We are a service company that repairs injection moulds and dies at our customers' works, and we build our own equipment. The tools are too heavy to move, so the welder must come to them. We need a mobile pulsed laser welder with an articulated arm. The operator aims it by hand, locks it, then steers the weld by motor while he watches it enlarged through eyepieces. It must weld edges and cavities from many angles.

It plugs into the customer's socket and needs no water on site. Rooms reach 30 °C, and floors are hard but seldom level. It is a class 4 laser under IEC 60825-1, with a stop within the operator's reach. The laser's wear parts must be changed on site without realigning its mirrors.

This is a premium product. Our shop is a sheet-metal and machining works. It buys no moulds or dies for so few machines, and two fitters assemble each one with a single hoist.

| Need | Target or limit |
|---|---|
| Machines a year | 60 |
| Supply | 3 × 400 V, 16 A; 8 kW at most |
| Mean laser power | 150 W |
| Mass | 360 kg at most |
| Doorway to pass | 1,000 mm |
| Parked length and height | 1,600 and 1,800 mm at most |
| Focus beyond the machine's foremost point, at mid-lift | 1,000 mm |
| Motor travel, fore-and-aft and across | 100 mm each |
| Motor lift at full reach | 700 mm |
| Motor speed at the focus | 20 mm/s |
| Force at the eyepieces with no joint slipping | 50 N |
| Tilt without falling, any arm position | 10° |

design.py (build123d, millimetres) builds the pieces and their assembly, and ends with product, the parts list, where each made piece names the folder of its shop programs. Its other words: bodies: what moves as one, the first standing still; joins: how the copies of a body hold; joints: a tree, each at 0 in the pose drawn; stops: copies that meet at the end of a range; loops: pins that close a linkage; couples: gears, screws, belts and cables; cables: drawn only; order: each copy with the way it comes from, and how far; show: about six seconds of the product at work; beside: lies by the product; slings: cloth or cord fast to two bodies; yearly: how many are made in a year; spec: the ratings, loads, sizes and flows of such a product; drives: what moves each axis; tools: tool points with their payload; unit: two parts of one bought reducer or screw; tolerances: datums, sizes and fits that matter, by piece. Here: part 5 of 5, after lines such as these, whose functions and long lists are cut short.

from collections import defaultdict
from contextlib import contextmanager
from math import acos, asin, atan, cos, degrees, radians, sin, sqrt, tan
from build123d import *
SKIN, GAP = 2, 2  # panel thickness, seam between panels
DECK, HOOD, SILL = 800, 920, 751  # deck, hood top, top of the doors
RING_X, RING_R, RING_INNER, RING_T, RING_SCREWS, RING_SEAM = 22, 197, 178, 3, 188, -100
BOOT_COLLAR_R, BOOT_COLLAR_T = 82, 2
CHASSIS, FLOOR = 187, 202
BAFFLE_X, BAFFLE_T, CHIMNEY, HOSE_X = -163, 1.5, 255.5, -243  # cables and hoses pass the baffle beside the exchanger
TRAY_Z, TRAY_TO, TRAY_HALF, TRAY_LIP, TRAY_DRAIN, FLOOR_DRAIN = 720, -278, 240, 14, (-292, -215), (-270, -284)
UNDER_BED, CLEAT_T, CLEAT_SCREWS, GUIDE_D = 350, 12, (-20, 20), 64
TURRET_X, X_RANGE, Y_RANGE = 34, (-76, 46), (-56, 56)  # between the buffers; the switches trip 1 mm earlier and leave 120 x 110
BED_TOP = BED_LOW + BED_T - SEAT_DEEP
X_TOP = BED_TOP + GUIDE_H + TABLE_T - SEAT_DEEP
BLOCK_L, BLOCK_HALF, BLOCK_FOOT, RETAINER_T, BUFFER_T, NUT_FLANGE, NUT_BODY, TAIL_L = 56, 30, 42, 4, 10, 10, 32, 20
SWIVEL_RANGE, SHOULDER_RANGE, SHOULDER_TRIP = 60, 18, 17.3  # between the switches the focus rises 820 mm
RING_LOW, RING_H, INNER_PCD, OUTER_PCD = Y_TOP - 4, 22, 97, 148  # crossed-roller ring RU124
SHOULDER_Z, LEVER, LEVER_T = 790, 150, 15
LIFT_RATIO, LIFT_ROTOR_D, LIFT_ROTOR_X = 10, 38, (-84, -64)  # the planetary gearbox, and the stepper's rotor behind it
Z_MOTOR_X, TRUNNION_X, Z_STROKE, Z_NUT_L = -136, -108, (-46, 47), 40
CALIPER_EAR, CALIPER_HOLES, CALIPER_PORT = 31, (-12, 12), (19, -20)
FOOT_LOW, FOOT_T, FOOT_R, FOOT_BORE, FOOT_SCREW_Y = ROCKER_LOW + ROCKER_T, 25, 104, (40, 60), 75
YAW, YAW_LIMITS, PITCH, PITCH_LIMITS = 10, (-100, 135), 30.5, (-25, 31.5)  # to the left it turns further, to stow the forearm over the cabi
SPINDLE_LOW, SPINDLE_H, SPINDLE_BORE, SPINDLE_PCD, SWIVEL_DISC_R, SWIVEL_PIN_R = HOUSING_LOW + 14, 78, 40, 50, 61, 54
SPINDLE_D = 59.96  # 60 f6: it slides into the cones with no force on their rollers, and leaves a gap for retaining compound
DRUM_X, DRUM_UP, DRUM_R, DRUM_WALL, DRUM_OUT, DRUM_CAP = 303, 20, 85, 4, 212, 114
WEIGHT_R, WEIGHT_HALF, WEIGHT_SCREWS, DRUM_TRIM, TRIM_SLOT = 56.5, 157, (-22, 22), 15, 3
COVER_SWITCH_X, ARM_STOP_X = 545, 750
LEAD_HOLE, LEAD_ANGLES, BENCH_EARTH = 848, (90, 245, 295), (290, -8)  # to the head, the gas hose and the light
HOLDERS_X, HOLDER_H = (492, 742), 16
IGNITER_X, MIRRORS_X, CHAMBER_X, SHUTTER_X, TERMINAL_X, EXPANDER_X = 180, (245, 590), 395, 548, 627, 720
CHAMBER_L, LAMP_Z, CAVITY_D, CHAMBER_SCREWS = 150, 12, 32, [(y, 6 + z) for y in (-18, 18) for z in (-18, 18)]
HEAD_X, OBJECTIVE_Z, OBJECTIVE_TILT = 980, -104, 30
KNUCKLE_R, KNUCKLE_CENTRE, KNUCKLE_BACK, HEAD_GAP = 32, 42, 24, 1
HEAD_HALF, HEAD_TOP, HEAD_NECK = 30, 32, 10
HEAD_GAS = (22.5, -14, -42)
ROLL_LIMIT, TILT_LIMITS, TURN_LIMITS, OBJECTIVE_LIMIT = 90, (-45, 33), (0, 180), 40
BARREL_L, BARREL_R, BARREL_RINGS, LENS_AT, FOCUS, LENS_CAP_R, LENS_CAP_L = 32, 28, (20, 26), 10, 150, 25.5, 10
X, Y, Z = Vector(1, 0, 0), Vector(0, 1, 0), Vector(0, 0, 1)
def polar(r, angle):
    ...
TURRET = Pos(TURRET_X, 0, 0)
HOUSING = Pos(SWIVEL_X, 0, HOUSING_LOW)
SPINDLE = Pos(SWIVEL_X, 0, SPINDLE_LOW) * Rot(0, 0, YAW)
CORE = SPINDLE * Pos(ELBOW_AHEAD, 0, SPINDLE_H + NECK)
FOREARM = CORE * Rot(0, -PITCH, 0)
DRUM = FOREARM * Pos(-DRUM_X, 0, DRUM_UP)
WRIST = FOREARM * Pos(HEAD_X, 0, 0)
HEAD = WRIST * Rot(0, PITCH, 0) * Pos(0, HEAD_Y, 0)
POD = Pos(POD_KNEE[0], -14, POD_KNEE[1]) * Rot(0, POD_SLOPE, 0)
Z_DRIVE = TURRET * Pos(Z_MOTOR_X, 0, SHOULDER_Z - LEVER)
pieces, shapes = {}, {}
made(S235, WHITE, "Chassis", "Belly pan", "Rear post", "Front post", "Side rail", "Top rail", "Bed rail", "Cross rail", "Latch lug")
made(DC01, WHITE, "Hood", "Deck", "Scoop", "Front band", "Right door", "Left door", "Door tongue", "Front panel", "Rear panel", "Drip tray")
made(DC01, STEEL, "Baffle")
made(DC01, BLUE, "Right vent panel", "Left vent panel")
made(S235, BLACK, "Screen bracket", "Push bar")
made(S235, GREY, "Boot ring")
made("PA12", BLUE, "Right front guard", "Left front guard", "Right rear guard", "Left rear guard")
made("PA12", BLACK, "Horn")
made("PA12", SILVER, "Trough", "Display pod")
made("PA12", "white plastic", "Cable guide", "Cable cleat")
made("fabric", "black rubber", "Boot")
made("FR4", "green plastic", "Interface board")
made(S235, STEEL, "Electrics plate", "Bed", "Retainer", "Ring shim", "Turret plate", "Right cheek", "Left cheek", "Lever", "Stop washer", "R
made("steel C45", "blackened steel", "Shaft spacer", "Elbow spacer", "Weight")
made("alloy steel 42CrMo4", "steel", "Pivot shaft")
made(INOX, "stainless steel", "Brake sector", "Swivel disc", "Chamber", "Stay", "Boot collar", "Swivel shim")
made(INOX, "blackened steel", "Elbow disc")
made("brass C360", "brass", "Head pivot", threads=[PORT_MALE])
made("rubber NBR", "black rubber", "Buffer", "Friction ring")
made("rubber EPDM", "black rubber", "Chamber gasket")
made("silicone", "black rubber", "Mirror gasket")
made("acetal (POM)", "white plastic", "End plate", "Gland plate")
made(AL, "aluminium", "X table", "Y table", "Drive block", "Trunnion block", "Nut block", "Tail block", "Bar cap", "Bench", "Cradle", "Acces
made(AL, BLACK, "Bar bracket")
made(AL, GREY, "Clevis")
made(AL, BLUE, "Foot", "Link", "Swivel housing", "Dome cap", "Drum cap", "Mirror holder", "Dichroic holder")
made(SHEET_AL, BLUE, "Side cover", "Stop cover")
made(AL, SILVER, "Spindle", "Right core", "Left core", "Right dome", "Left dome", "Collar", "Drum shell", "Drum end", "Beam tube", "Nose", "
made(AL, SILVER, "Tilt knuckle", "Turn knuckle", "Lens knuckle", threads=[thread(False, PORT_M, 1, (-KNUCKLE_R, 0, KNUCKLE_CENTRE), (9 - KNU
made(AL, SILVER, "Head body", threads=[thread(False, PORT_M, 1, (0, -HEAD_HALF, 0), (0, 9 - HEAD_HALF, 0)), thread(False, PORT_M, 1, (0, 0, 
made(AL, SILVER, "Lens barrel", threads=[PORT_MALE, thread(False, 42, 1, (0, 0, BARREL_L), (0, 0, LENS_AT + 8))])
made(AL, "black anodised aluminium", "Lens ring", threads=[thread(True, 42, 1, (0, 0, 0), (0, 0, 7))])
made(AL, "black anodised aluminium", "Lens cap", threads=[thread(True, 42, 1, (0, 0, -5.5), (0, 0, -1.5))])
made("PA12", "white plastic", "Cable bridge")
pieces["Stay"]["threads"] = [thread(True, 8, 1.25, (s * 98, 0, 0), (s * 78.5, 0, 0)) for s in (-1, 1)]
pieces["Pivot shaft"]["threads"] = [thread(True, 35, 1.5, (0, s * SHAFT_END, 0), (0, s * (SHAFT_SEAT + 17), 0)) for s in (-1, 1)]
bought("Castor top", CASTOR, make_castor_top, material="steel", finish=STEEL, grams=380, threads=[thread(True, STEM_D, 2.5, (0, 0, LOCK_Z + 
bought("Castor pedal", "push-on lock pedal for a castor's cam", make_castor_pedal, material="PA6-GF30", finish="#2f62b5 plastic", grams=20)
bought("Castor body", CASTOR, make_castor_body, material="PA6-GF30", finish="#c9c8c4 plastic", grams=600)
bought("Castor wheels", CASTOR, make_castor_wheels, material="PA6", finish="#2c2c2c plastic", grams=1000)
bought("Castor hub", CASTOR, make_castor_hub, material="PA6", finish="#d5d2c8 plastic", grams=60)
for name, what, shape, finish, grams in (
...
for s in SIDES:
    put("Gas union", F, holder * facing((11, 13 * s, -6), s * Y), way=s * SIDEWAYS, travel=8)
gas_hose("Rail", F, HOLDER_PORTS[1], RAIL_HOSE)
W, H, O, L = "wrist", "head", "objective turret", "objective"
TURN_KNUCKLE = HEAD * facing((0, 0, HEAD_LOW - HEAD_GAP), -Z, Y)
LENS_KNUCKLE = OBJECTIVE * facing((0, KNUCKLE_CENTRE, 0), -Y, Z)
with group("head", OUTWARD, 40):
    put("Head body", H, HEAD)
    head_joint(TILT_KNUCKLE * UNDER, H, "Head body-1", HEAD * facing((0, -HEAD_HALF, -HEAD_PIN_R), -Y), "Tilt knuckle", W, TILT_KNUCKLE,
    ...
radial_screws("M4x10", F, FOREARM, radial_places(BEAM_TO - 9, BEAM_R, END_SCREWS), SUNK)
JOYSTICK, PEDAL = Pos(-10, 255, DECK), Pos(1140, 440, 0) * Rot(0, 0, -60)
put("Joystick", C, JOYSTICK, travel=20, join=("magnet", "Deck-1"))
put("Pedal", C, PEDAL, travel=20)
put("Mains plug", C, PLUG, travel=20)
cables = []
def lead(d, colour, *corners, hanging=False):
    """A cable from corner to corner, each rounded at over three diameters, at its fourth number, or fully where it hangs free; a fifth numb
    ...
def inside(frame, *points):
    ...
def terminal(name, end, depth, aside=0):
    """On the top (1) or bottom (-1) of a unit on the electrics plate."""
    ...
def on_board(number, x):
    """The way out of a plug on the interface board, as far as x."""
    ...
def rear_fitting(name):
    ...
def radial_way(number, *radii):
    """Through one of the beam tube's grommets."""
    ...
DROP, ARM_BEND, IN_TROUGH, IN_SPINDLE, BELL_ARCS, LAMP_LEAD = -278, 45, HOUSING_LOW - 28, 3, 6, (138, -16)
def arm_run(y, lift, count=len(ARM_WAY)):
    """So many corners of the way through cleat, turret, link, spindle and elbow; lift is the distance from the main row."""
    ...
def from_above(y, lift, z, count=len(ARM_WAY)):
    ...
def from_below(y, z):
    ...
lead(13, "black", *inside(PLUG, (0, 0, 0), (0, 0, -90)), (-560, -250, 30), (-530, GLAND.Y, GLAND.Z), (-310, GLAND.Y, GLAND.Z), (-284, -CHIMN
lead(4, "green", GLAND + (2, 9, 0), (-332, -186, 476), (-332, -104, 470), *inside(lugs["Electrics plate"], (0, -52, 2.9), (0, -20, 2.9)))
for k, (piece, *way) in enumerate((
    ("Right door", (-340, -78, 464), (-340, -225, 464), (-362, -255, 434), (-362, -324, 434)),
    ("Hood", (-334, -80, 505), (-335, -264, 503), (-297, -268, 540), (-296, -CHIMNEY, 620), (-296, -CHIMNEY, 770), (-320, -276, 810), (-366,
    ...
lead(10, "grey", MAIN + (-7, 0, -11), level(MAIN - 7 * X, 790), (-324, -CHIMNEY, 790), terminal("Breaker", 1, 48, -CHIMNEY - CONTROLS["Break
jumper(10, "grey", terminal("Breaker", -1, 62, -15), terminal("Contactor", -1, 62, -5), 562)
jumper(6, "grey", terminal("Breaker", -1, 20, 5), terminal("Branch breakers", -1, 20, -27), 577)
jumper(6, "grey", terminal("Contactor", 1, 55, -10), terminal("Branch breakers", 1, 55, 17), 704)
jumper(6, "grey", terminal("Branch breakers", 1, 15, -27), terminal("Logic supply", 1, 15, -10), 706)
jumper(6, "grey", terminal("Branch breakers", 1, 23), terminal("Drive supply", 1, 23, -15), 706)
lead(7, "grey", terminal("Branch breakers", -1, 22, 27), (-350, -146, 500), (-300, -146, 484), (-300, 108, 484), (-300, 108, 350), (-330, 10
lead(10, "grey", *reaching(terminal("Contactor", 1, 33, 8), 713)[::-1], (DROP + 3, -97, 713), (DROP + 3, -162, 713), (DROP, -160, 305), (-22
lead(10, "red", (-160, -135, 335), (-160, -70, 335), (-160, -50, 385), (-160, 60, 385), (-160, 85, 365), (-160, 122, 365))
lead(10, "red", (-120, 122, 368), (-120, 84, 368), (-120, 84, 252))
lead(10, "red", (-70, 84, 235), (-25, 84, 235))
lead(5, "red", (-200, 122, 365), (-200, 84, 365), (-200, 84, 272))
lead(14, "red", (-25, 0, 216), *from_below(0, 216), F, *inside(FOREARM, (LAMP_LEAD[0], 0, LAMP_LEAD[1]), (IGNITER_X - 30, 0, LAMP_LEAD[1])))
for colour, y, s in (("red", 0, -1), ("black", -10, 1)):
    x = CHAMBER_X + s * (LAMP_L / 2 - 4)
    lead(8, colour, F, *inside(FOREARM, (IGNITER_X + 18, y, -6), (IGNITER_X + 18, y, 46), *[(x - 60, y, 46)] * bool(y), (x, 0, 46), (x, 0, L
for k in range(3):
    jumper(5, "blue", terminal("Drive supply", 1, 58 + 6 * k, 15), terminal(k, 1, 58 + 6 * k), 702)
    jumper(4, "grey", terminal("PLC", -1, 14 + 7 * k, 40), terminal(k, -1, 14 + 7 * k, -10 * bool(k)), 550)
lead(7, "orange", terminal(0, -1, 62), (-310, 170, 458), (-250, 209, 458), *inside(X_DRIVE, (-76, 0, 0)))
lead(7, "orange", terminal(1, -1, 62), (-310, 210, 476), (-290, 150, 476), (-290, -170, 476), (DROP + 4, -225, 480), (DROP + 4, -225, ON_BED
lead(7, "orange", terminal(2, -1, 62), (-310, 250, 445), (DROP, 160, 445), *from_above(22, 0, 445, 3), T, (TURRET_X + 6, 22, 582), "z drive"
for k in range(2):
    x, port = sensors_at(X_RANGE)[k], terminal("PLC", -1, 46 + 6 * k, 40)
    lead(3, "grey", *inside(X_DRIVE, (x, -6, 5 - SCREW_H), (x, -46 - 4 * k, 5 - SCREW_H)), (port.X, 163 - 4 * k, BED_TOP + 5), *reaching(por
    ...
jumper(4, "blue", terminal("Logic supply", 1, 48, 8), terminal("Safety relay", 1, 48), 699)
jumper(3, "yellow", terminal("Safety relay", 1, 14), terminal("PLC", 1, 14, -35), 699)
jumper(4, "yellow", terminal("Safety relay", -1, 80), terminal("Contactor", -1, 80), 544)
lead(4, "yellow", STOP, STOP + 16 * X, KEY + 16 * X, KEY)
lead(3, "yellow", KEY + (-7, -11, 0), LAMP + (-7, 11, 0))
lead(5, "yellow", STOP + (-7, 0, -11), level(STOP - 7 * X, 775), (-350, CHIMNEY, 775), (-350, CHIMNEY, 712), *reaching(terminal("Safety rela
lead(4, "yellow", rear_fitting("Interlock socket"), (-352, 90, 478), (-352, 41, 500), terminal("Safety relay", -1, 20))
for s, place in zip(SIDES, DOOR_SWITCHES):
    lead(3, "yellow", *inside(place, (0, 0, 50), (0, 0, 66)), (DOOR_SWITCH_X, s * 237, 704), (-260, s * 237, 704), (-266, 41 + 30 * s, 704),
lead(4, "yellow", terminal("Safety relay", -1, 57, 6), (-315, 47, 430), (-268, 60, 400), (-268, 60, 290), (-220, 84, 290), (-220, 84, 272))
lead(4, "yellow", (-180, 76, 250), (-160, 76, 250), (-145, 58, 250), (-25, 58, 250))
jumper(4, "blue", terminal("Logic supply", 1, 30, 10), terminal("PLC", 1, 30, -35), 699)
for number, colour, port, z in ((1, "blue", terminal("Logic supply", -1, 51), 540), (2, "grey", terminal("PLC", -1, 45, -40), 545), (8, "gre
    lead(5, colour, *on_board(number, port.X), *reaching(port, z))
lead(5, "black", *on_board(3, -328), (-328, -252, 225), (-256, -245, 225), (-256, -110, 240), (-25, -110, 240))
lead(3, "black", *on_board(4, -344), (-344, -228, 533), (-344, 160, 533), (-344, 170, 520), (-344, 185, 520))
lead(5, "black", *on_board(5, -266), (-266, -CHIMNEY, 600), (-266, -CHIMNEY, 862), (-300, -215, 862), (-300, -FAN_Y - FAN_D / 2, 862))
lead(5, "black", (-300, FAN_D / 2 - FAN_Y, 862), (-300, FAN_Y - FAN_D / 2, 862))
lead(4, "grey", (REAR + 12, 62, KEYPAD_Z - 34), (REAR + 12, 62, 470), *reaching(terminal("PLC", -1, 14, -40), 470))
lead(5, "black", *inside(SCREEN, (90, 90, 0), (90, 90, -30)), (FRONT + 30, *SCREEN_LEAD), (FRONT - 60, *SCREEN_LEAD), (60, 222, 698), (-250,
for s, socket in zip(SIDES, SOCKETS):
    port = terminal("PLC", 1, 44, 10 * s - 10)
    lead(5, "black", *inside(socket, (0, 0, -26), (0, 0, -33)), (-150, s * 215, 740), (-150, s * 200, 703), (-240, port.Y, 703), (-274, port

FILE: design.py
for d, aside, *rest in (
    (5, 30, (-338, 132, 478), (-360, 140, 478), rear_fitting("Pedal socket")),
    (3, -30, (-338, 72, 480), (-329, -30, 470), (-329, -30, 442)),
    (3, 10, (-338, 112, 440), (-320, 200, 445), (-320, 200, 422)),
    (3, -20, (-338, 82, 450), (-292, 20, 450), (-292, -145, 450), (-270, -145, 450), (-270, -145, 325), (-227, -145, 325)),
    (3, -5, (-338, 97, 436), (-266, 50, 420), (-266, 50, 280), (-25, 50, 280)),
):
    lead(d, "grey", terminal("PLC", -1, 34, aside), *rest)
lead(6, "black", rear_fitting("Pedal socket") - 62 * X, (-500, 140, 478), (-540, 300, 4), (-420, 520, 4), (700, 620, 4), *inside(PEDAL, (-190, 0, 6), (-150, 0, 20), (-110, 0, 20)), hanging=True)

# In the arm
AT_TERMINAL = FOREARM * Pos(TERMINAL_X, 0, 0)
lead(8, "grey", *on_board(6, -329), (-329, 7.5, 512), *from_above(7.5, 8.5, 512), F, *inside(FOREARM, (120, 7.5, -12), (190, 20, 38)), *inside(AT_TERMINAL, (-50, 20, 38), (0, 10.5, 38), (0, 10.5, -18)))
lead(4, "grey", F, *inside(AT_TERMINAL, (-10, -11, -18), (-10, -11, 32)), *inside(FOREARM, (SHUTTER_X, -11, 32), (SHUTTER_X, -11, 16)))
lead(5, "grey", F, *inside(AT_TERMINAL, (16, 8, -25)), *inside(FOREARM, (EXPANDER_X - 55, 8, -25)))
for s in SIDES:
    lead(3, "yellow", F, *inside(AT_TERMINAL, (-11, 15 * s, -24), (-11, 27.5 * s, -24)), *inside(FOREARM, (COVER_SWITCH_X, 27.5 * s, -24), (COVER_SWITCH_X, 27.5 * s, 0), (COVER_SWITCH_X, 37.5 * s, 0)))
lead(4, "yellow", F, *inside(AT_TERMINAL, (11, 15, -22), (11, 40, -22)), *inside(FOREARM, (ARM_STOP_X - 70, 42, 20), (ARM_STOP_X - 35, 42, 0), (ARM_STOP_X - 8, 42, 0)))
lead(3, "black", F, *inside(AT_TERMINAL, (11, 15, -31), (11, 28, -31)), *inside(FOREARM, (800, 28, -31), *radial_way(2, 30, 80), (800, 22, -64), (HOLDERS_X[0] + 40, 22, -64), (HOLDERS_X[0] + 11, 28, -90), (HOLDERS_X[0] + 11, 8, -90)))
lead(5, "#a8a8a2", F, *inside(AT_TERMINAL, (8, -11, -18), (8, -11, 38)), *inside(FOREARM, (LEAD_HOLE, 0, 36), (LEAD_HOLE, 0, 80), (LEAD_HOLE + 52, 10, 116), (LEAD_HOLE + 68, 46, 96)),
     H, *inside(HEAD, (-70, 38, 10), (150, 38, 10)), *inside(HEAD * POD, (60, 0, -45), (60, 0, -11)))
lead(2, "#a8a8a2", H, *inside(HEAD, (-16, 8, HEAD_TOP - 2.5), (-42, 8, HEAD_TOP - 2.5), (-42, 32, 18), (150, 32, 18)), *inside(HEAD * POD, (45, 0, -30), (45, 0, -11)))

# The joystick's lead, coiled where it lies round the boot
COIL = [(RING_X + x, y, DECK + 17.6 + 11.5 * sin(radians(60 * k))) for k in range(241) for x, y in [polar(190 + 11.5 * cos(radians(60 * k)), -100 + 0.55 * k)]]
lead(3, "black", *inside(SOCKETS[0], (0, 0, 38), (0, 0, 60)), (-70, -222, DECK + 40), (-30, -208, DECK + 8), *COIL, (180, 125, DECK + 36), (130, 190, DECK + 6), *inside(JOYSTICK, (90, 0, 12), (46, 0, 12)))

# Cooling water: tank > pump > filter > pump chamber > exchanger > tank
lead(16, "blue", (-348, -20, 266), (-348, 17, 266))
lead(10, "blue", (-348, 40, 309), (-348, 40, 402), (-335, 120, 402), (-335, 178, 402))
lead(10, "blue", (-290, 178, 402), (-290, 140, 402), (DROP, 140, 262), *from_below(12.5, 262), F, *inside(FOREARM, (112, 12.5, -24), (150, 38, 0), (200, 38, LAMP_Z / 2)), *inside(UNIONS[1], (-20, 0, 14)))
lead(10, "red", (HOSE_X, -215, 790), (HOSE_X, -CHIMNEY, 790), (HOSE_X, -CHIMNEY, 490), (DROP, -CHIMNEY, 440), (DROP, -CHIMNEY, 262), *from_below(-12.5, 262), F, *inside(FOREARM, (112, -12.5, -24), (150, -38, 0), (200, -38, LAMP_Z / 2)), *inside(UNIONS[0], (-20, 0, 14)))
lead(10, "blue", (HOSE_X, 215, 790), (HOSE_X, CHIMNEY, 790), (HOSE_X, CHIMNEY, 545), (-256, 150, 545), (-256, -125, 545), (-310, -125, 515), (-310, -125, 442))
for name in ("Chiller inlet", "Chiller outlet"):  # for an outside chiller, to the tank's coil
    y = rear_fitting(name).Y
    lead(10, "blue", rear_fitting(name), (-358, y, 478), (-358, y, 442))
lead(6, "white", (*TRAY_DRAIN, TRAY_Z + SKIN), (*TRAY_DRAIN, 690), (-258, -236, 650), (-266, -240, 440), (-266, -240, 365), (*FLOOR_DRAIN, 300), (*FLOOR_DRAIN, CHASSIS))

# Argon: inlet > valve > front holder > both nozzles
lead(6, "white", rear_fitting("Gas inlet"), (-355, 200, 478), (-355, 200, 513))
lead(6, "white", (-336, 220, 513), (-336, 220, 490), (DROP, 230, 490), (DROP, 120, 532), *from_above(-7, 8, 532),
     F, *inside(FOREARM, (120, -7, -13), (185, -22, 38), (LEAD_HOLE, -22, 36), *radial_way(1, 38, 92), (800, -54, -78), (HOLDERS_X[1] + 11, -54, -76), (HOLDERS_X[1] + 11, -17, -76)))
lead(6, "black", F, *inside(FOREARM, (HOLDERS_X[1] + 11, 17, -76), (HOLDERS_X[1] + 11, 29, -76), (HOLDERS_X[1] + 11, 130, -76), (820, 220, -50)), H, *inside(HEAD, (-20, 150, HEAD_GAS[2])), *inside(HEAD_UNION, (0, 0, 80), (0, 0, 16), (0, 0, 4)), hanging=True)

# Brake lines; the first lies in a level loop behind the turret
PORT_R, PORT_Z = CALIPER_PORT
lead(5, "black", (-25, -70, 300), (DROP, -70, 300), (DROP, -70, 570), (-225, -70, 570, 30), (-225, -200, 560, 50), (-120, -200, 560, 50), "y table", *inside(SWIVEL_CALIPER, (PORT_R, -60, PORT_Z), (PORT_R, -20, PORT_Z)))
lead(5, "black", (-25, -45, 290), (-262, -45, 290), (-262, -21, UNDER_BED), *arm_run(-21, 0, 9), *inside(HOUSING, (-30, -29, -30), (35, -29, -30)), *inside(UPPER_CALIPER, (PORT_R - 30, -54, PORT_Z), (PORT_R, -54, PORT_Z), (PORT_R, -20, PORT_Z)))
lead(5, "black", A, *inside(UPPER_CALIPER, (PORT_R + 13, 0, PORT_Z), (PORT_R + 45, 0, PORT_Z)), *inside(CORE, (175, -36, -315), (245, -36, -280), (232, -36, -198)), S, *inside(CORE, (50, -36, -112), (-46, -36, -86), (-92, -36, -30), (-98, -30, 28)),
     F, *inside(ELBOW_CALIPER, (PORT_R, -56, PORT_Z), (PORT_R, -20, PORT_Z)), hanging=True)


if __name__ == "__main__":
    built = {name: make() for name, make in shapes.items()}

    def copies(name):
        return [place * built[name] for place in places[name]]

    assembly = Compound(children=[
        *copies("Chassis"),  # Chassis
        *copies("Belly pan"),  # Belly pan
        *copies("Rear post"),  # Rear post
        *copies("Front post"),  # Front post
        *copies("Side rail"),  # Side rail
        *copies("Top rail"),  # Top rail
        *copies("Latch lug"),  # Latch lug
        *copies("Bed rail"),  # Bed rail
        *copies("Cross rail"),  # Cross rail
        *copies("Drip tray"),  # Drip tray
        *copies("Castor top"),  # Castor top
        *copies("Castor body"),  # Castor body
        *copies("Castor wheels"),  # Castor wheels
        *copies("Castor hub"),  # Castor hub
        *copies("Nut M20"),  # Nut M20
        *copies("Pulse switch"),  # Pulse switch
        *copies("Screw M6x16"),  # Screw M6x16
        *copies("Brake pump"),  # Brake pump
        *copies("Lamp fuse"),  # Lamp fuse
        *copies("Dump relay"),  # Dump relay
        *copies("Charger"),  # Charger
        *copies("Capacitor bank"),  # Capacitor bank
        *copies("Water filter"),  # Water filter
        *copies("Tank"),  # Tank
        *copies("Water pump"),  # Water pump
        *copies("Earth lug"),  # Earth lug
        *copies("Screw M5x10"),  # Screw M5x10
        *copies("Grommet"),  # Grommet
        *copies("Cable cleat"),  # Cable cleat
        *copies("Screw M5x20"),  # Screw M5x20
        *copies("Door switch"),  # Door switch
        *copies("Panel nut M12"),  # Panel nut M12
        *copies("Electrics plate"),  # Electrics plate
        *copies("Standoff"),  # Standoff
        *copies("Interface board"),  # Interface board
        *copies("Screw M3x10"),  # Screw M3x10
        *copies("Breaker"),  # Breaker
        *copies("Branch breakers"),  # Branch breakers
        *copies("Contactor"),  # Contactor
        *copies("Drive supply"),  # Drive supply
        *copies("Logic supply"),  # Logic supply
        *copies("Safety relay"),  # Safety relay
        *copies("PLC"),  # PLC
        *copies("Gas valve"),  # Gas valve
        *copies("Earth bar"),  # Earth bar
        *copies("Stepper driver"),  # Stepper driver
        *copies("Screw M4x8"),  # Screw M4x8
        *copies("Earth stud"),  # Earth stud
        *copies("Nut M5"),  # Nut M5
        *copies("Bed"),  # Bed
        *copies("Rail"),  # Rail
        *copies("Carriage"),  # Carriage
        *copies("X table"),  # X table
        *copies("Screw M5x12"),  # Screw M5x12
        *copies("Nut block"),  # Nut block
        *copies("Screw M6x25"),  # Screw M6x25
        *copies("Limit switch"),  # Limit switch
        *copies("X screw"),  # X screw
        *copies("X nut"),  # X nut
        *copies("Drive block"),  # Drive block
        *copies("Thrust bearing inner"),  # Thrust bearing inner
        *copies("Thrust bearing outer"),  # Thrust bearing outer
        *copies("Retainer"),  # Retainer
        *copies("Screw M4x12"),  # Screw M4x12
        *copies("Buffer"),  # Buffer
        *copies("Locknut M12"),  # Locknut M12
        *copies("Slide coupling"),  # Slide coupling
        *copies("Slide motor"),  # Slide motor
        *copies("Slide rotor"),  # Slide rotor
        *copies("Tail block"),  # Tail block
        *copies("Tail bearing inner"),  # Tail bearing inner
        *copies("Tail bearing outer"),  # Tail bearing outer
        *copies("Screw M6x22"),  # Screw M6x22
        *copies("Y table"),  # Y table
        *copies("Pin 16x45"),  # Pin 16x45
        *copies("Cable guide"),  # Cable guide
        *copies("Roller ring inner"),  # Roller ring inner
        *copies("Roller ring outer"),  # Roller ring outer
        *copies("Screw M5x25"),  # Screw M5x25
        *copies("Ring shim"),  # Ring shim
        *copies("Brake sector"),  # Brake sector
        *copies("Turret plate"),  # Turret plate
        *copies("Screw M5x45"),  # Screw M5x45
        *copies("Caliper"),  # Caliper
        *copies("Screw M6x20"),  # Screw M6x20
        *copies("Y screw"),  # Y screw
        *copies("Y nut"),  # Y nut
        *copies("Trunnion block"),  # Trunnion block
        *copies("Pin 12x40"),  # Pin 12x40
        *copies("Z screw"),  # Z screw
        *copies("Z nut"),  # Z nut
        *copies("Stop washer"),  # Stop washer
        *copies("Countersunk screw M6x16"),  # Countersunk screw M6x16
        *copies("Lift coupling"),  # Lift coupling
        *copies("Lift motor"),  # Lift motor
        *copies("Lift output"),  # Lift output
        *copies("Lift rotor"),  # Lift rotor
        *copies("Pivot shaft"),  # Pivot shaft
        *copies("Lever"),  # Lever
        *copies("Bush"),  # Bush
        *copies("Right cheek"),  # Right cheek
        *copies("Pivot bearing inner"),  # Pivot bearing inner
        *copies("Pivot bearing outer"),  # Pivot bearing outer
        *copies("Locknut M35"),  # Locknut M35
        *copies("Shaft spacer"),  # Shaft spacer
        *copies("Left cheek"),  # Left cheek
        *copies("Lever switch"),  # Lever switch
        *copies("Panel nut M8"),  # Panel nut M8
        *copies("Rocker disc"),  # Rocker disc
        *copies("Countersunk screw M8x25"),  # Countersunk screw M8x25
        *copies("Pin 8x32"),  # Pin 8x32
        *copies("Screw M8x30"),  # Screw M8x30
        *copies("Cable bridge"),  # Cable bridge
        *copies("Screw sleeve"),  # Screw sleeve
        *copies("Baffle"),  # Baffle
        *copies("Slot grommet"),  # Slot grommet
        *copies("Exchanger"),  # Exchanger
        *copies("Fan"),  # Fan
        *copies("Screw M4x60"),  # Screw M4x60
        *copies("Rear panel"),  # Rear panel
        *copies("Emergency stop"),  # Emergency stop
        *copies("Panel nut M22"),  # Panel nut M22
        *copies("Key switch"),  # Key switch
        *copies("Main switch"),  # Main switch
        *copies("Mains gland"),  # Mains gland
        *copies("Panel nut M20"),  # Panel nut M20
        *copies("Gas inlet"),  # Gas inlet
        *copies("Pedal socket"),  # Pedal socket
        *copies("Chiller inlet"),  # Chiller inlet
        *copies("Chiller outlet"),  # Chiller outlet
        *copies("Interlock socket"),  # Interlock socket
        *copies("Emission lamp"),  # Emission lamp
        *copies("Clinch nut"),  # Clinch nut
        *copies("Keypad"),  # Keypad
        *copies("Button screw M4x10"),  # Button screw M4x10
        *copies("Button screw M5x10"),  # Button screw M5x10
        *copies("Front panel"),  # Front panel
        *copies("Screen bracket"),  # Screen bracket
        *copies("Touch screen"),  # Touch screen
        *copies("Screw M4x10"),  # Screw M4x10
        *copies("Grip"),  # Grip
        *copies("Button screw M4x6"),  # Button screw M4x6
        *copies("Right front guard"),  # Right front guard
        *copies("Castor pedal"),  # Castor pedal
        *copies("Right rear guard"),  # Right rear guard
        *copies("Right vent panel"),  # Right vent panel
        *copies("Right door"),  # Right door
        *copies("Door tongue"),  # Door tongue
        *copies("Latch"),  # Latch
        *copies("Left front guard"),  # Left front guard
        *copies("Left rear guard"),  # Left rear guard
        *copies("Left vent panel"),  # Left vent panel
        *copies("Left door"),  # Left door
        *copies("Push bar"),  # Push bar
        *copies("Bar bracket"),  # Bar bracket
        *copies("Bar cap"),  # Bar cap
        *copies("Deck"),  # Deck
        *copies("Hood"),  # Hood
        *copies("Scoop"),  # Scoop
        *copies("Front band"),  # Front band
        *copies("Deck socket"),  # Deck socket
        *copies("Horn"),  # Horn
        *copies("Insert"),  # Insert
        *copies("Boot"),  # Boot
        *copies("Boot ring"),  # Boot ring
        *copies("Countersunk screw M4x10"),  # Countersunk screw M4x10
        *copies("Boot collar"),  # Boot collar
        *copies("Foot"),  # Foot
        *copies("Link"),  # Link
        *copies("Swivel housing"),  # Swivel housing
        *copies("Swivel bearing inner"),  # Swivel bearing inner
        *copies("Swivel bearing outer"),  # Swivel bearing outer
        *copies("Screw M10x25"),  # Screw M10x25
        *copies("Clevis"),  # Clevis
        *copies("Screw M8x50"),  # Screw M8x50
        *copies("Screw M8x40"),  # Screw M8x40
        *copies("Rivet nut"),  # Rivet nut
        *copies("Stay"),  # Stay
        *copies("Thin nut M8"),  # Thin nut M8
        *copies("Rod end"),  # Rod end
        *copies("Screw M8x25"),  # Screw M8x25
        *copies("Pin 10x24"),  # Pin 10x24
        *copies("Right core"),  # Right core
        *copies("Left core"),  # Left core
        *copies("Elbow disc"),  # Elbow disc
        *copies("Countersunk screw M6x50"),  # Countersunk screw M6x50
        *copies("Spindle"),  # Spindle
        *copies("Screw M6x30"),  # Screw M6x30
        *copies("Swivel shim"),  # Swivel shim
        *copies("Swivel disc"),  # Swivel disc
        *copies("Trough"),  # Trough
        *copies("Right dome"),  # Right dome
        *copies("Drum rod"),  # Drum rod
        *copies("Countersunk screw M8x35"),  # Countersunk screw M8x35
        *copies("Pin 8x20"),  # Pin 8x20
        *copies("Left dome"),  # Left dome
        *copies("Elbow spacer"),  # Elbow spacer
        *copies("Collar"),  # Collar
        *copies("Dome cap"),  # Dome cap
        *copies("Countersunk screw M3x8"),  # Countersunk screw M3x8
        *copies("Weight"),  # Weight
        *copies("Drum shell"),  # Drum shell
        *copies("Drum end"),  # Drum end
        *copies("Screw M8x20"),  # Screw M8x20
        *copies("Drum cap"),  # Drum cap
        *copies("Set screw M8x20"),  # Set screw M8x20
        *copies("Drum lever"),  # Drum lever
        *copies("Beam tube"),  # Beam tube
        *copies("Bench"),  # Bench
        *copies("Cradle"),  # Cradle
        *copies("Screw M5x16"),  # Screw M5x16
        *copies("Mirror post"),  # Mirror post
        *copies("Cell ring"),  # Cell ring
        *copies("Mirror cell"),  # Mirror cell
        *copies("Rear mirror"),  # Rear mirror
        *copies("Screw M4x20"),  # Screw M4x20
        *copies("Output coupler"),  # Output coupler
        *copies("Screw M4x16"),  # Screw M4x16
        *copies("Igniter"),  # Igniter
        *copies("Shutter"),  # Shutter
        *copies("Expander"),  # Expander
        *copies("Arm terminal"),  # Arm terminal
        *copies("Accessory rail"),  # Accessory rail
        *copies("Screw M4x6"),  # Screw M4x6
        *copies("Cover switch"),  # Cover switch
        *copies("Chamber"),  # Chamber
        *copies("Reflector"),  # Reflector
        *copies("Flow tube"),  # Flow tube
        *copies("Chamber gasket"),  # Chamber gasket
        *copies("End plate"),  # End plate
        *copies("Laser rod"),  # Laser rod
        *copies("Flash lamp"),  # Flash lamp
        *copies("Rod seal"),  # Rod seal
        *copies("Lamp seal"),  # Lamp seal
        *copies("Gland plate"),  # Gland plate
        *copies("Screw M4x25"),  # Screw M4x25
        *copies("Lamp connector"),  # Lamp connector
        *copies("Water union"),  # Water union
        *copies("Screw M5x55"),  # Screw M5x55
        *copies("Side cover"),  # Side cover
        *copies("Stop cover"),  # Stop cover
        *copies("Arm stop"),  # Arm stop
        *copies("Panel nut M16"),  # Panel nut M16
        *copies("Holder"),  # Holder
        *copies("Clamp lever"),  # Clamp lever
        *copies("Work light"),  # Work light
        *copies("Gas union"),  # Gas union
        *copies("Rail hose"),  # Rail hose
        *copies("Rail nozzle"),  # Rail nozzle
        *copies("Head body"),  # Head body
        *copies("Pin 4x12"),  # Pin 4x12
        *copies("Friction ring"),  # Friction ring
        *copies("Tilt knuckle"),  # Tilt knuckle
        *copies("Head pivot"),  # Head pivot
        *copies("Drag spring"),  # Drag spring
        *copies("Head lever"),  # Head lever
        *copies("Nose"),  # Nose

        *copies("Turn knuckle"),  # Turn knuckle
        *copies("Lens knuckle"),  # Lens knuckle
        *copies("Mirror gasket"),  # Mirror gasket
        *copies("Mirror holder"),  # Mirror holder
        *copies("Bending mirror"),  # Bending mirror
        *copies("Countersunk screw M3x10"),  # Countersunk screw M3x10
        *copies("Dichroic holder"),  # Dichroic holder
        *copies("Dichroic mirror"),  # Dichroic mirror
        *copies("Lens barrel"),  # Lens barrel
        *copies("Lens"),  # Lens
        *copies("Lens ring"),  # Lens ring
        *copies("Lens cap"),  # Lens cap
        *copies("Protective glass"),  # Protective glass
        *copies("Glass ring"),  # Glass ring
        *copies("Filter glass"),  # Filter glass
        *copies("Viewing shutter"),  # Viewing shutter
        *copies("Microscope seat"),  # Microscope seat
        *copies("Display pod"),  # Display pod
        *copies("Display"),  # Display
        *copies("Microscope"),  # Microscope
        *copies("Eyepiece"),  # Eyepiece
        *copies("Short thumb screw"),  # Short thumb screw
        *copies("Head hose"),  # Head hose
        *copies("Head nozzle"),  # Head nozzle
        *copies("Hose valve"),  # Hose valve
        *copies("Joystick"),  # Joystick
        *copies("Pedal"),  # Pedal
        *copies("Mains plug"),  # Mains plug
    ])


def hinge(name, base, moves, place, axis, limits=None, **more):
    return {"name": name, "type": "hinge", "on": base, "moves": moves, "at": place.position, "axis": way_of(place, axis), **({"range": list(limits)} if limits else {}), **more}


def glide(name, base, moves, place, axis, limits, **more):
    return {**hinge(name, base, moves, place, axis, limits, **more), "type": "slide"}


def stops(joint, limits, *pairs):
    return [{"joint": joint, "at": at, "between": list(pair)} for at, pair in zip(limits, pairs * 2)]


YAWS, PITCHES, TILTS, LENS_TILTS = [a - YAW for a in YAW_LIMITS], [a - PITCH for a in PITCH_LIMITS], [a - PITCH for a in TILT_LIMITS], [s * OBJECTIVE_LIMIT - OBJECTIVE_TILT for s in SIDES]
SWIVELS, ROLLS, TRIMS = (-SWIVEL_RANGE, SWIVEL_RANGE), (-ROLL_LIMIT, ROLL_LIMIT), (-DRUM_TRIM, DRUM_TRIM)

product = {
    "name": "Mobile laser welder with articulated arm",
    "yearly": 60,
    "pieces": pieces,
    "bodies": bodies,
    "joins": joins,
    "tolerances": {"Spindle": {"features": [{"at": [SPINDLE_D / 2, 0, SPINDLE_H / 4], "size": "js6"}]},
                   "together": [["Turret plate", "Right cheek"], ["Turret plate", "Left cheek"]]},
    "joints": [
        glide("x", C, "x table", TURRET * Pos(0, 0, BED_TOP + 10), X, X_RANGE),
        glide("y", "x table", "y table", TURRET * Pos(0, 0, X_TOP + 10), Y, Y_RANGE),
        hinge("swivel", "y table", T, TURRET * Pos(0, 0, RING_LOW + RING_H / 2), Z, SWIVELS, holds_by=["Caliper-1", "Brake sector-1"]),
        hinge("shoulder", T, A, SHOULDER, -Y, (-SHOULDER_RANGE, SHOULDER_RANGE)),
        hinge("upper swivel", A, S, SPINDLE, Z, YAWS, holds_by=["Caliper-3", "Swivel disc-1"]),
        hinge("elbow", S, F, CORE, -Y, PITCHES, holds_by=["Caliper-2", "Elbow disc-1"]),
        glide("drum trim", F, D, DRUM * Pos(0, 0, -DRUM_UP), X, TRIMS, holds_by=["Drum lever-1", "Drum rod-2"]),
        hinge("head turn", F, W, WRIST * Pos(-KNUCKLE_R - 6, 0, 0), X, ROLLS, holds_by=["Nose-1", "Head pivot-1"]),
        hinge("head tilt", W, H, WRIST * Pos(0, KNUCKLE_CENTRE - 6, 0), Y, TILTS, holds_by=["Tilt knuckle-1", "Head pivot-2"]),
        hinge("objective turn", H, O, TURN_KNUCKLE, -Z, TURN_LIMITS, holds_by=["Turn knuckle-1", "Head pivot-3"]),
        hinge("objective tilt", O, L, LENS_KNUCKLE, -Z, LENS_TILTS, holds_by=["Lens knuckle-1", "Head pivot-4"]),
        hinge("boot collar", A, "boot collar", TURRET * Pos(0, 0, FOOT_LOW + BOOT_COLLAR_T / 2), Z),
        hinge("x screw", C, "x screw", X_DRIVE * Pos(BLOCK_L - 8, 0, 0), X),
        hinge("y screw", "x table", "y screw", Y_DRIVE * Pos(BLOCK_L - 8, 0, 0), X),
        hinge("z swing", T, "z drive", SHOULDER * Pos(TRUNNION_X, 0, -LEVER), Y, (-8, 1)),
        glide("z stroke", "z drive", "z nut", SHOULDER * Pos(0, 0, -LEVER), X, Z_STROKE),
        hinge("z screw", "z drive", "z screw", Z_DRIVE * Pos(BLOCK_L - 8, 0, 0), X),
        hinge("z rotor", "z drive", "z rotor", Z_DRIVE * Pos(sum(LIFT_ROTOR_X) / 2, 0, 0), X),
        *castor_joints,
    ],
    "loops": [{"between": ["z nut", A], "at": [TURRET_X, 0, SHOULDER_Z - LEVER], "axis": Y}],
    "couples": [
        {"follows": "x screw", "drive": "x", "ratio": -360 / 5, "between": ["X screw-1", "X nut-1"], "unit": True},
        {"follows": "y screw", "drive": "y", "ratio": -360 / 5, "between": ["Y screw-1", "Y nut-1"], "unit": True},
        {"follows": "z screw", "drive": "z stroke", "ratio": -360 / 4, "between": ["Z screw-1", "Z nut-1"], "unit": True},
        {"follows": "z rotor", "drive": "z screw", "ratio": LIFT_RATIO, "between": ["Lift rotor-1", "Lift output-1"], "unit": True},
    ],
    "stops": [
        *stops("x", X_RANGE, ("X nut-1", "Buffer-1"), ("X nut-1", "Buffer-2")),
        *stops("y", Y_RANGE, ("Y nut-1", "Buffer-3"), ("Y nut-1", "Buffer-4")),
        *stops("z stroke", Z_STROKE, ("Z nut-1", "Buffer-5"), ("Z nut-1", "Stop washer-1")),
        *stops("swivel", SWIVELS, ("Brake sector-1", "Pin 16x45-2"), ("Brake sector-1", "Pin 16x45-1")),
        *stops("upper swivel", YAWS, ("Spindle-1", "Pin 10x24-1")),
        *stops("elbow", PITCHES, ("Right core-1", "Pin 8x20-1")),
        *stops("drum trim", TRIMS, ("Set screw M8x20-1", "Drum rod-1")),
        *stops("head tilt", TILTS, ("Tilt knuckle-1", "Pin 4x12-1")),
        *stops("head turn", ROLLS, ("Nose-1", "Pin 4x12-2")),
        *stops("objective turn", TURN_LIMITS, ("Turn knuckle-1", "Pin 4x12-3")),
        *stops("objective tilt", LENS_TILTS, ("Lens knuckle-1", "Pin 4x12-4")),
    ],
    # The other axes are set by hand. The calipers hold 375, 170 and 230 Nm, the head's clamps 30 Nm (4 Nm of drag with the lever loose) against 3.1 Nm of weight at most.
    # The drum balances the forearm to 2.4 Nm over the elbow's range; its trim is worth 4.4 Nm each way.
    "drives": [
        {"joint": "x", "by": ["Slide motor-1", "Slide rotor-1"], "rated": 1800, "peak": 2200, "speed": 25},
        {"joint": "y", "by": ["Slide motor-2", "Slide rotor-2"], "rated": 1800, "peak": 2200, "speed": 25},
        {"joint": "shoulder", "by": ["Lift motor-1", "Lift rotor-1"], "rated": 680, "peak": 850, "speed": 1.1},
    ],
    "tools": [{"on": "Lens barrel-1", "at": (BARREL * Pos(0, 0, LENS_AT + FOCUS)).position, "payload_kg": 0}],
    # With both front castors trailing inward it tips at 19 degrees with the arm drawn in, 15 as it stands, and 12 at full reach, where 250 N on the eyepieces would lift it.
    "slings": [["Boot-1", C, "boot collar"]],
    "beside": ["Pedal-1", "Mains plug-1"],
    "cables": cables,
    "order": steps[0],
    "show": [
        {"move": {"swivel": -20, "boot collar": 20, "upper swivel": 15, "elbow": -45, "head tilt": -45, "objective tilt": -30}, "seconds": 2},
        {"move": {"shoulder": -10, "head turn": 15, "objective turn": 30}, "seconds": 1.5},
        {"move": {"x": -25}, "seconds": 1},
        {"move": {"x": 15}, "seconds": 1.6, "steady": True},
        {"move": {"x": -7, "y": -18}, "seconds": 1},
        {"move": {"y": 18}, "seconds": 1.5, "steady": True},
        {"move": {"y": 0, "shoulder": 10}, "seconds": 1.2},
    ],
    "spec": {"grams": 320000, "volts": 400, "watts": 8000,
             "flows": [{"of": "water", "bar": 2, "in": (UNIONS[1] * Pos(-17, 0, 14)).position, "out": (UNIONS[0] * Pos(-17, 0, 14)).position}]},  # 8 l/min, half through the flow tube and half along the rod, carry off the lamp's 6 kW with a rise of 11 K
}
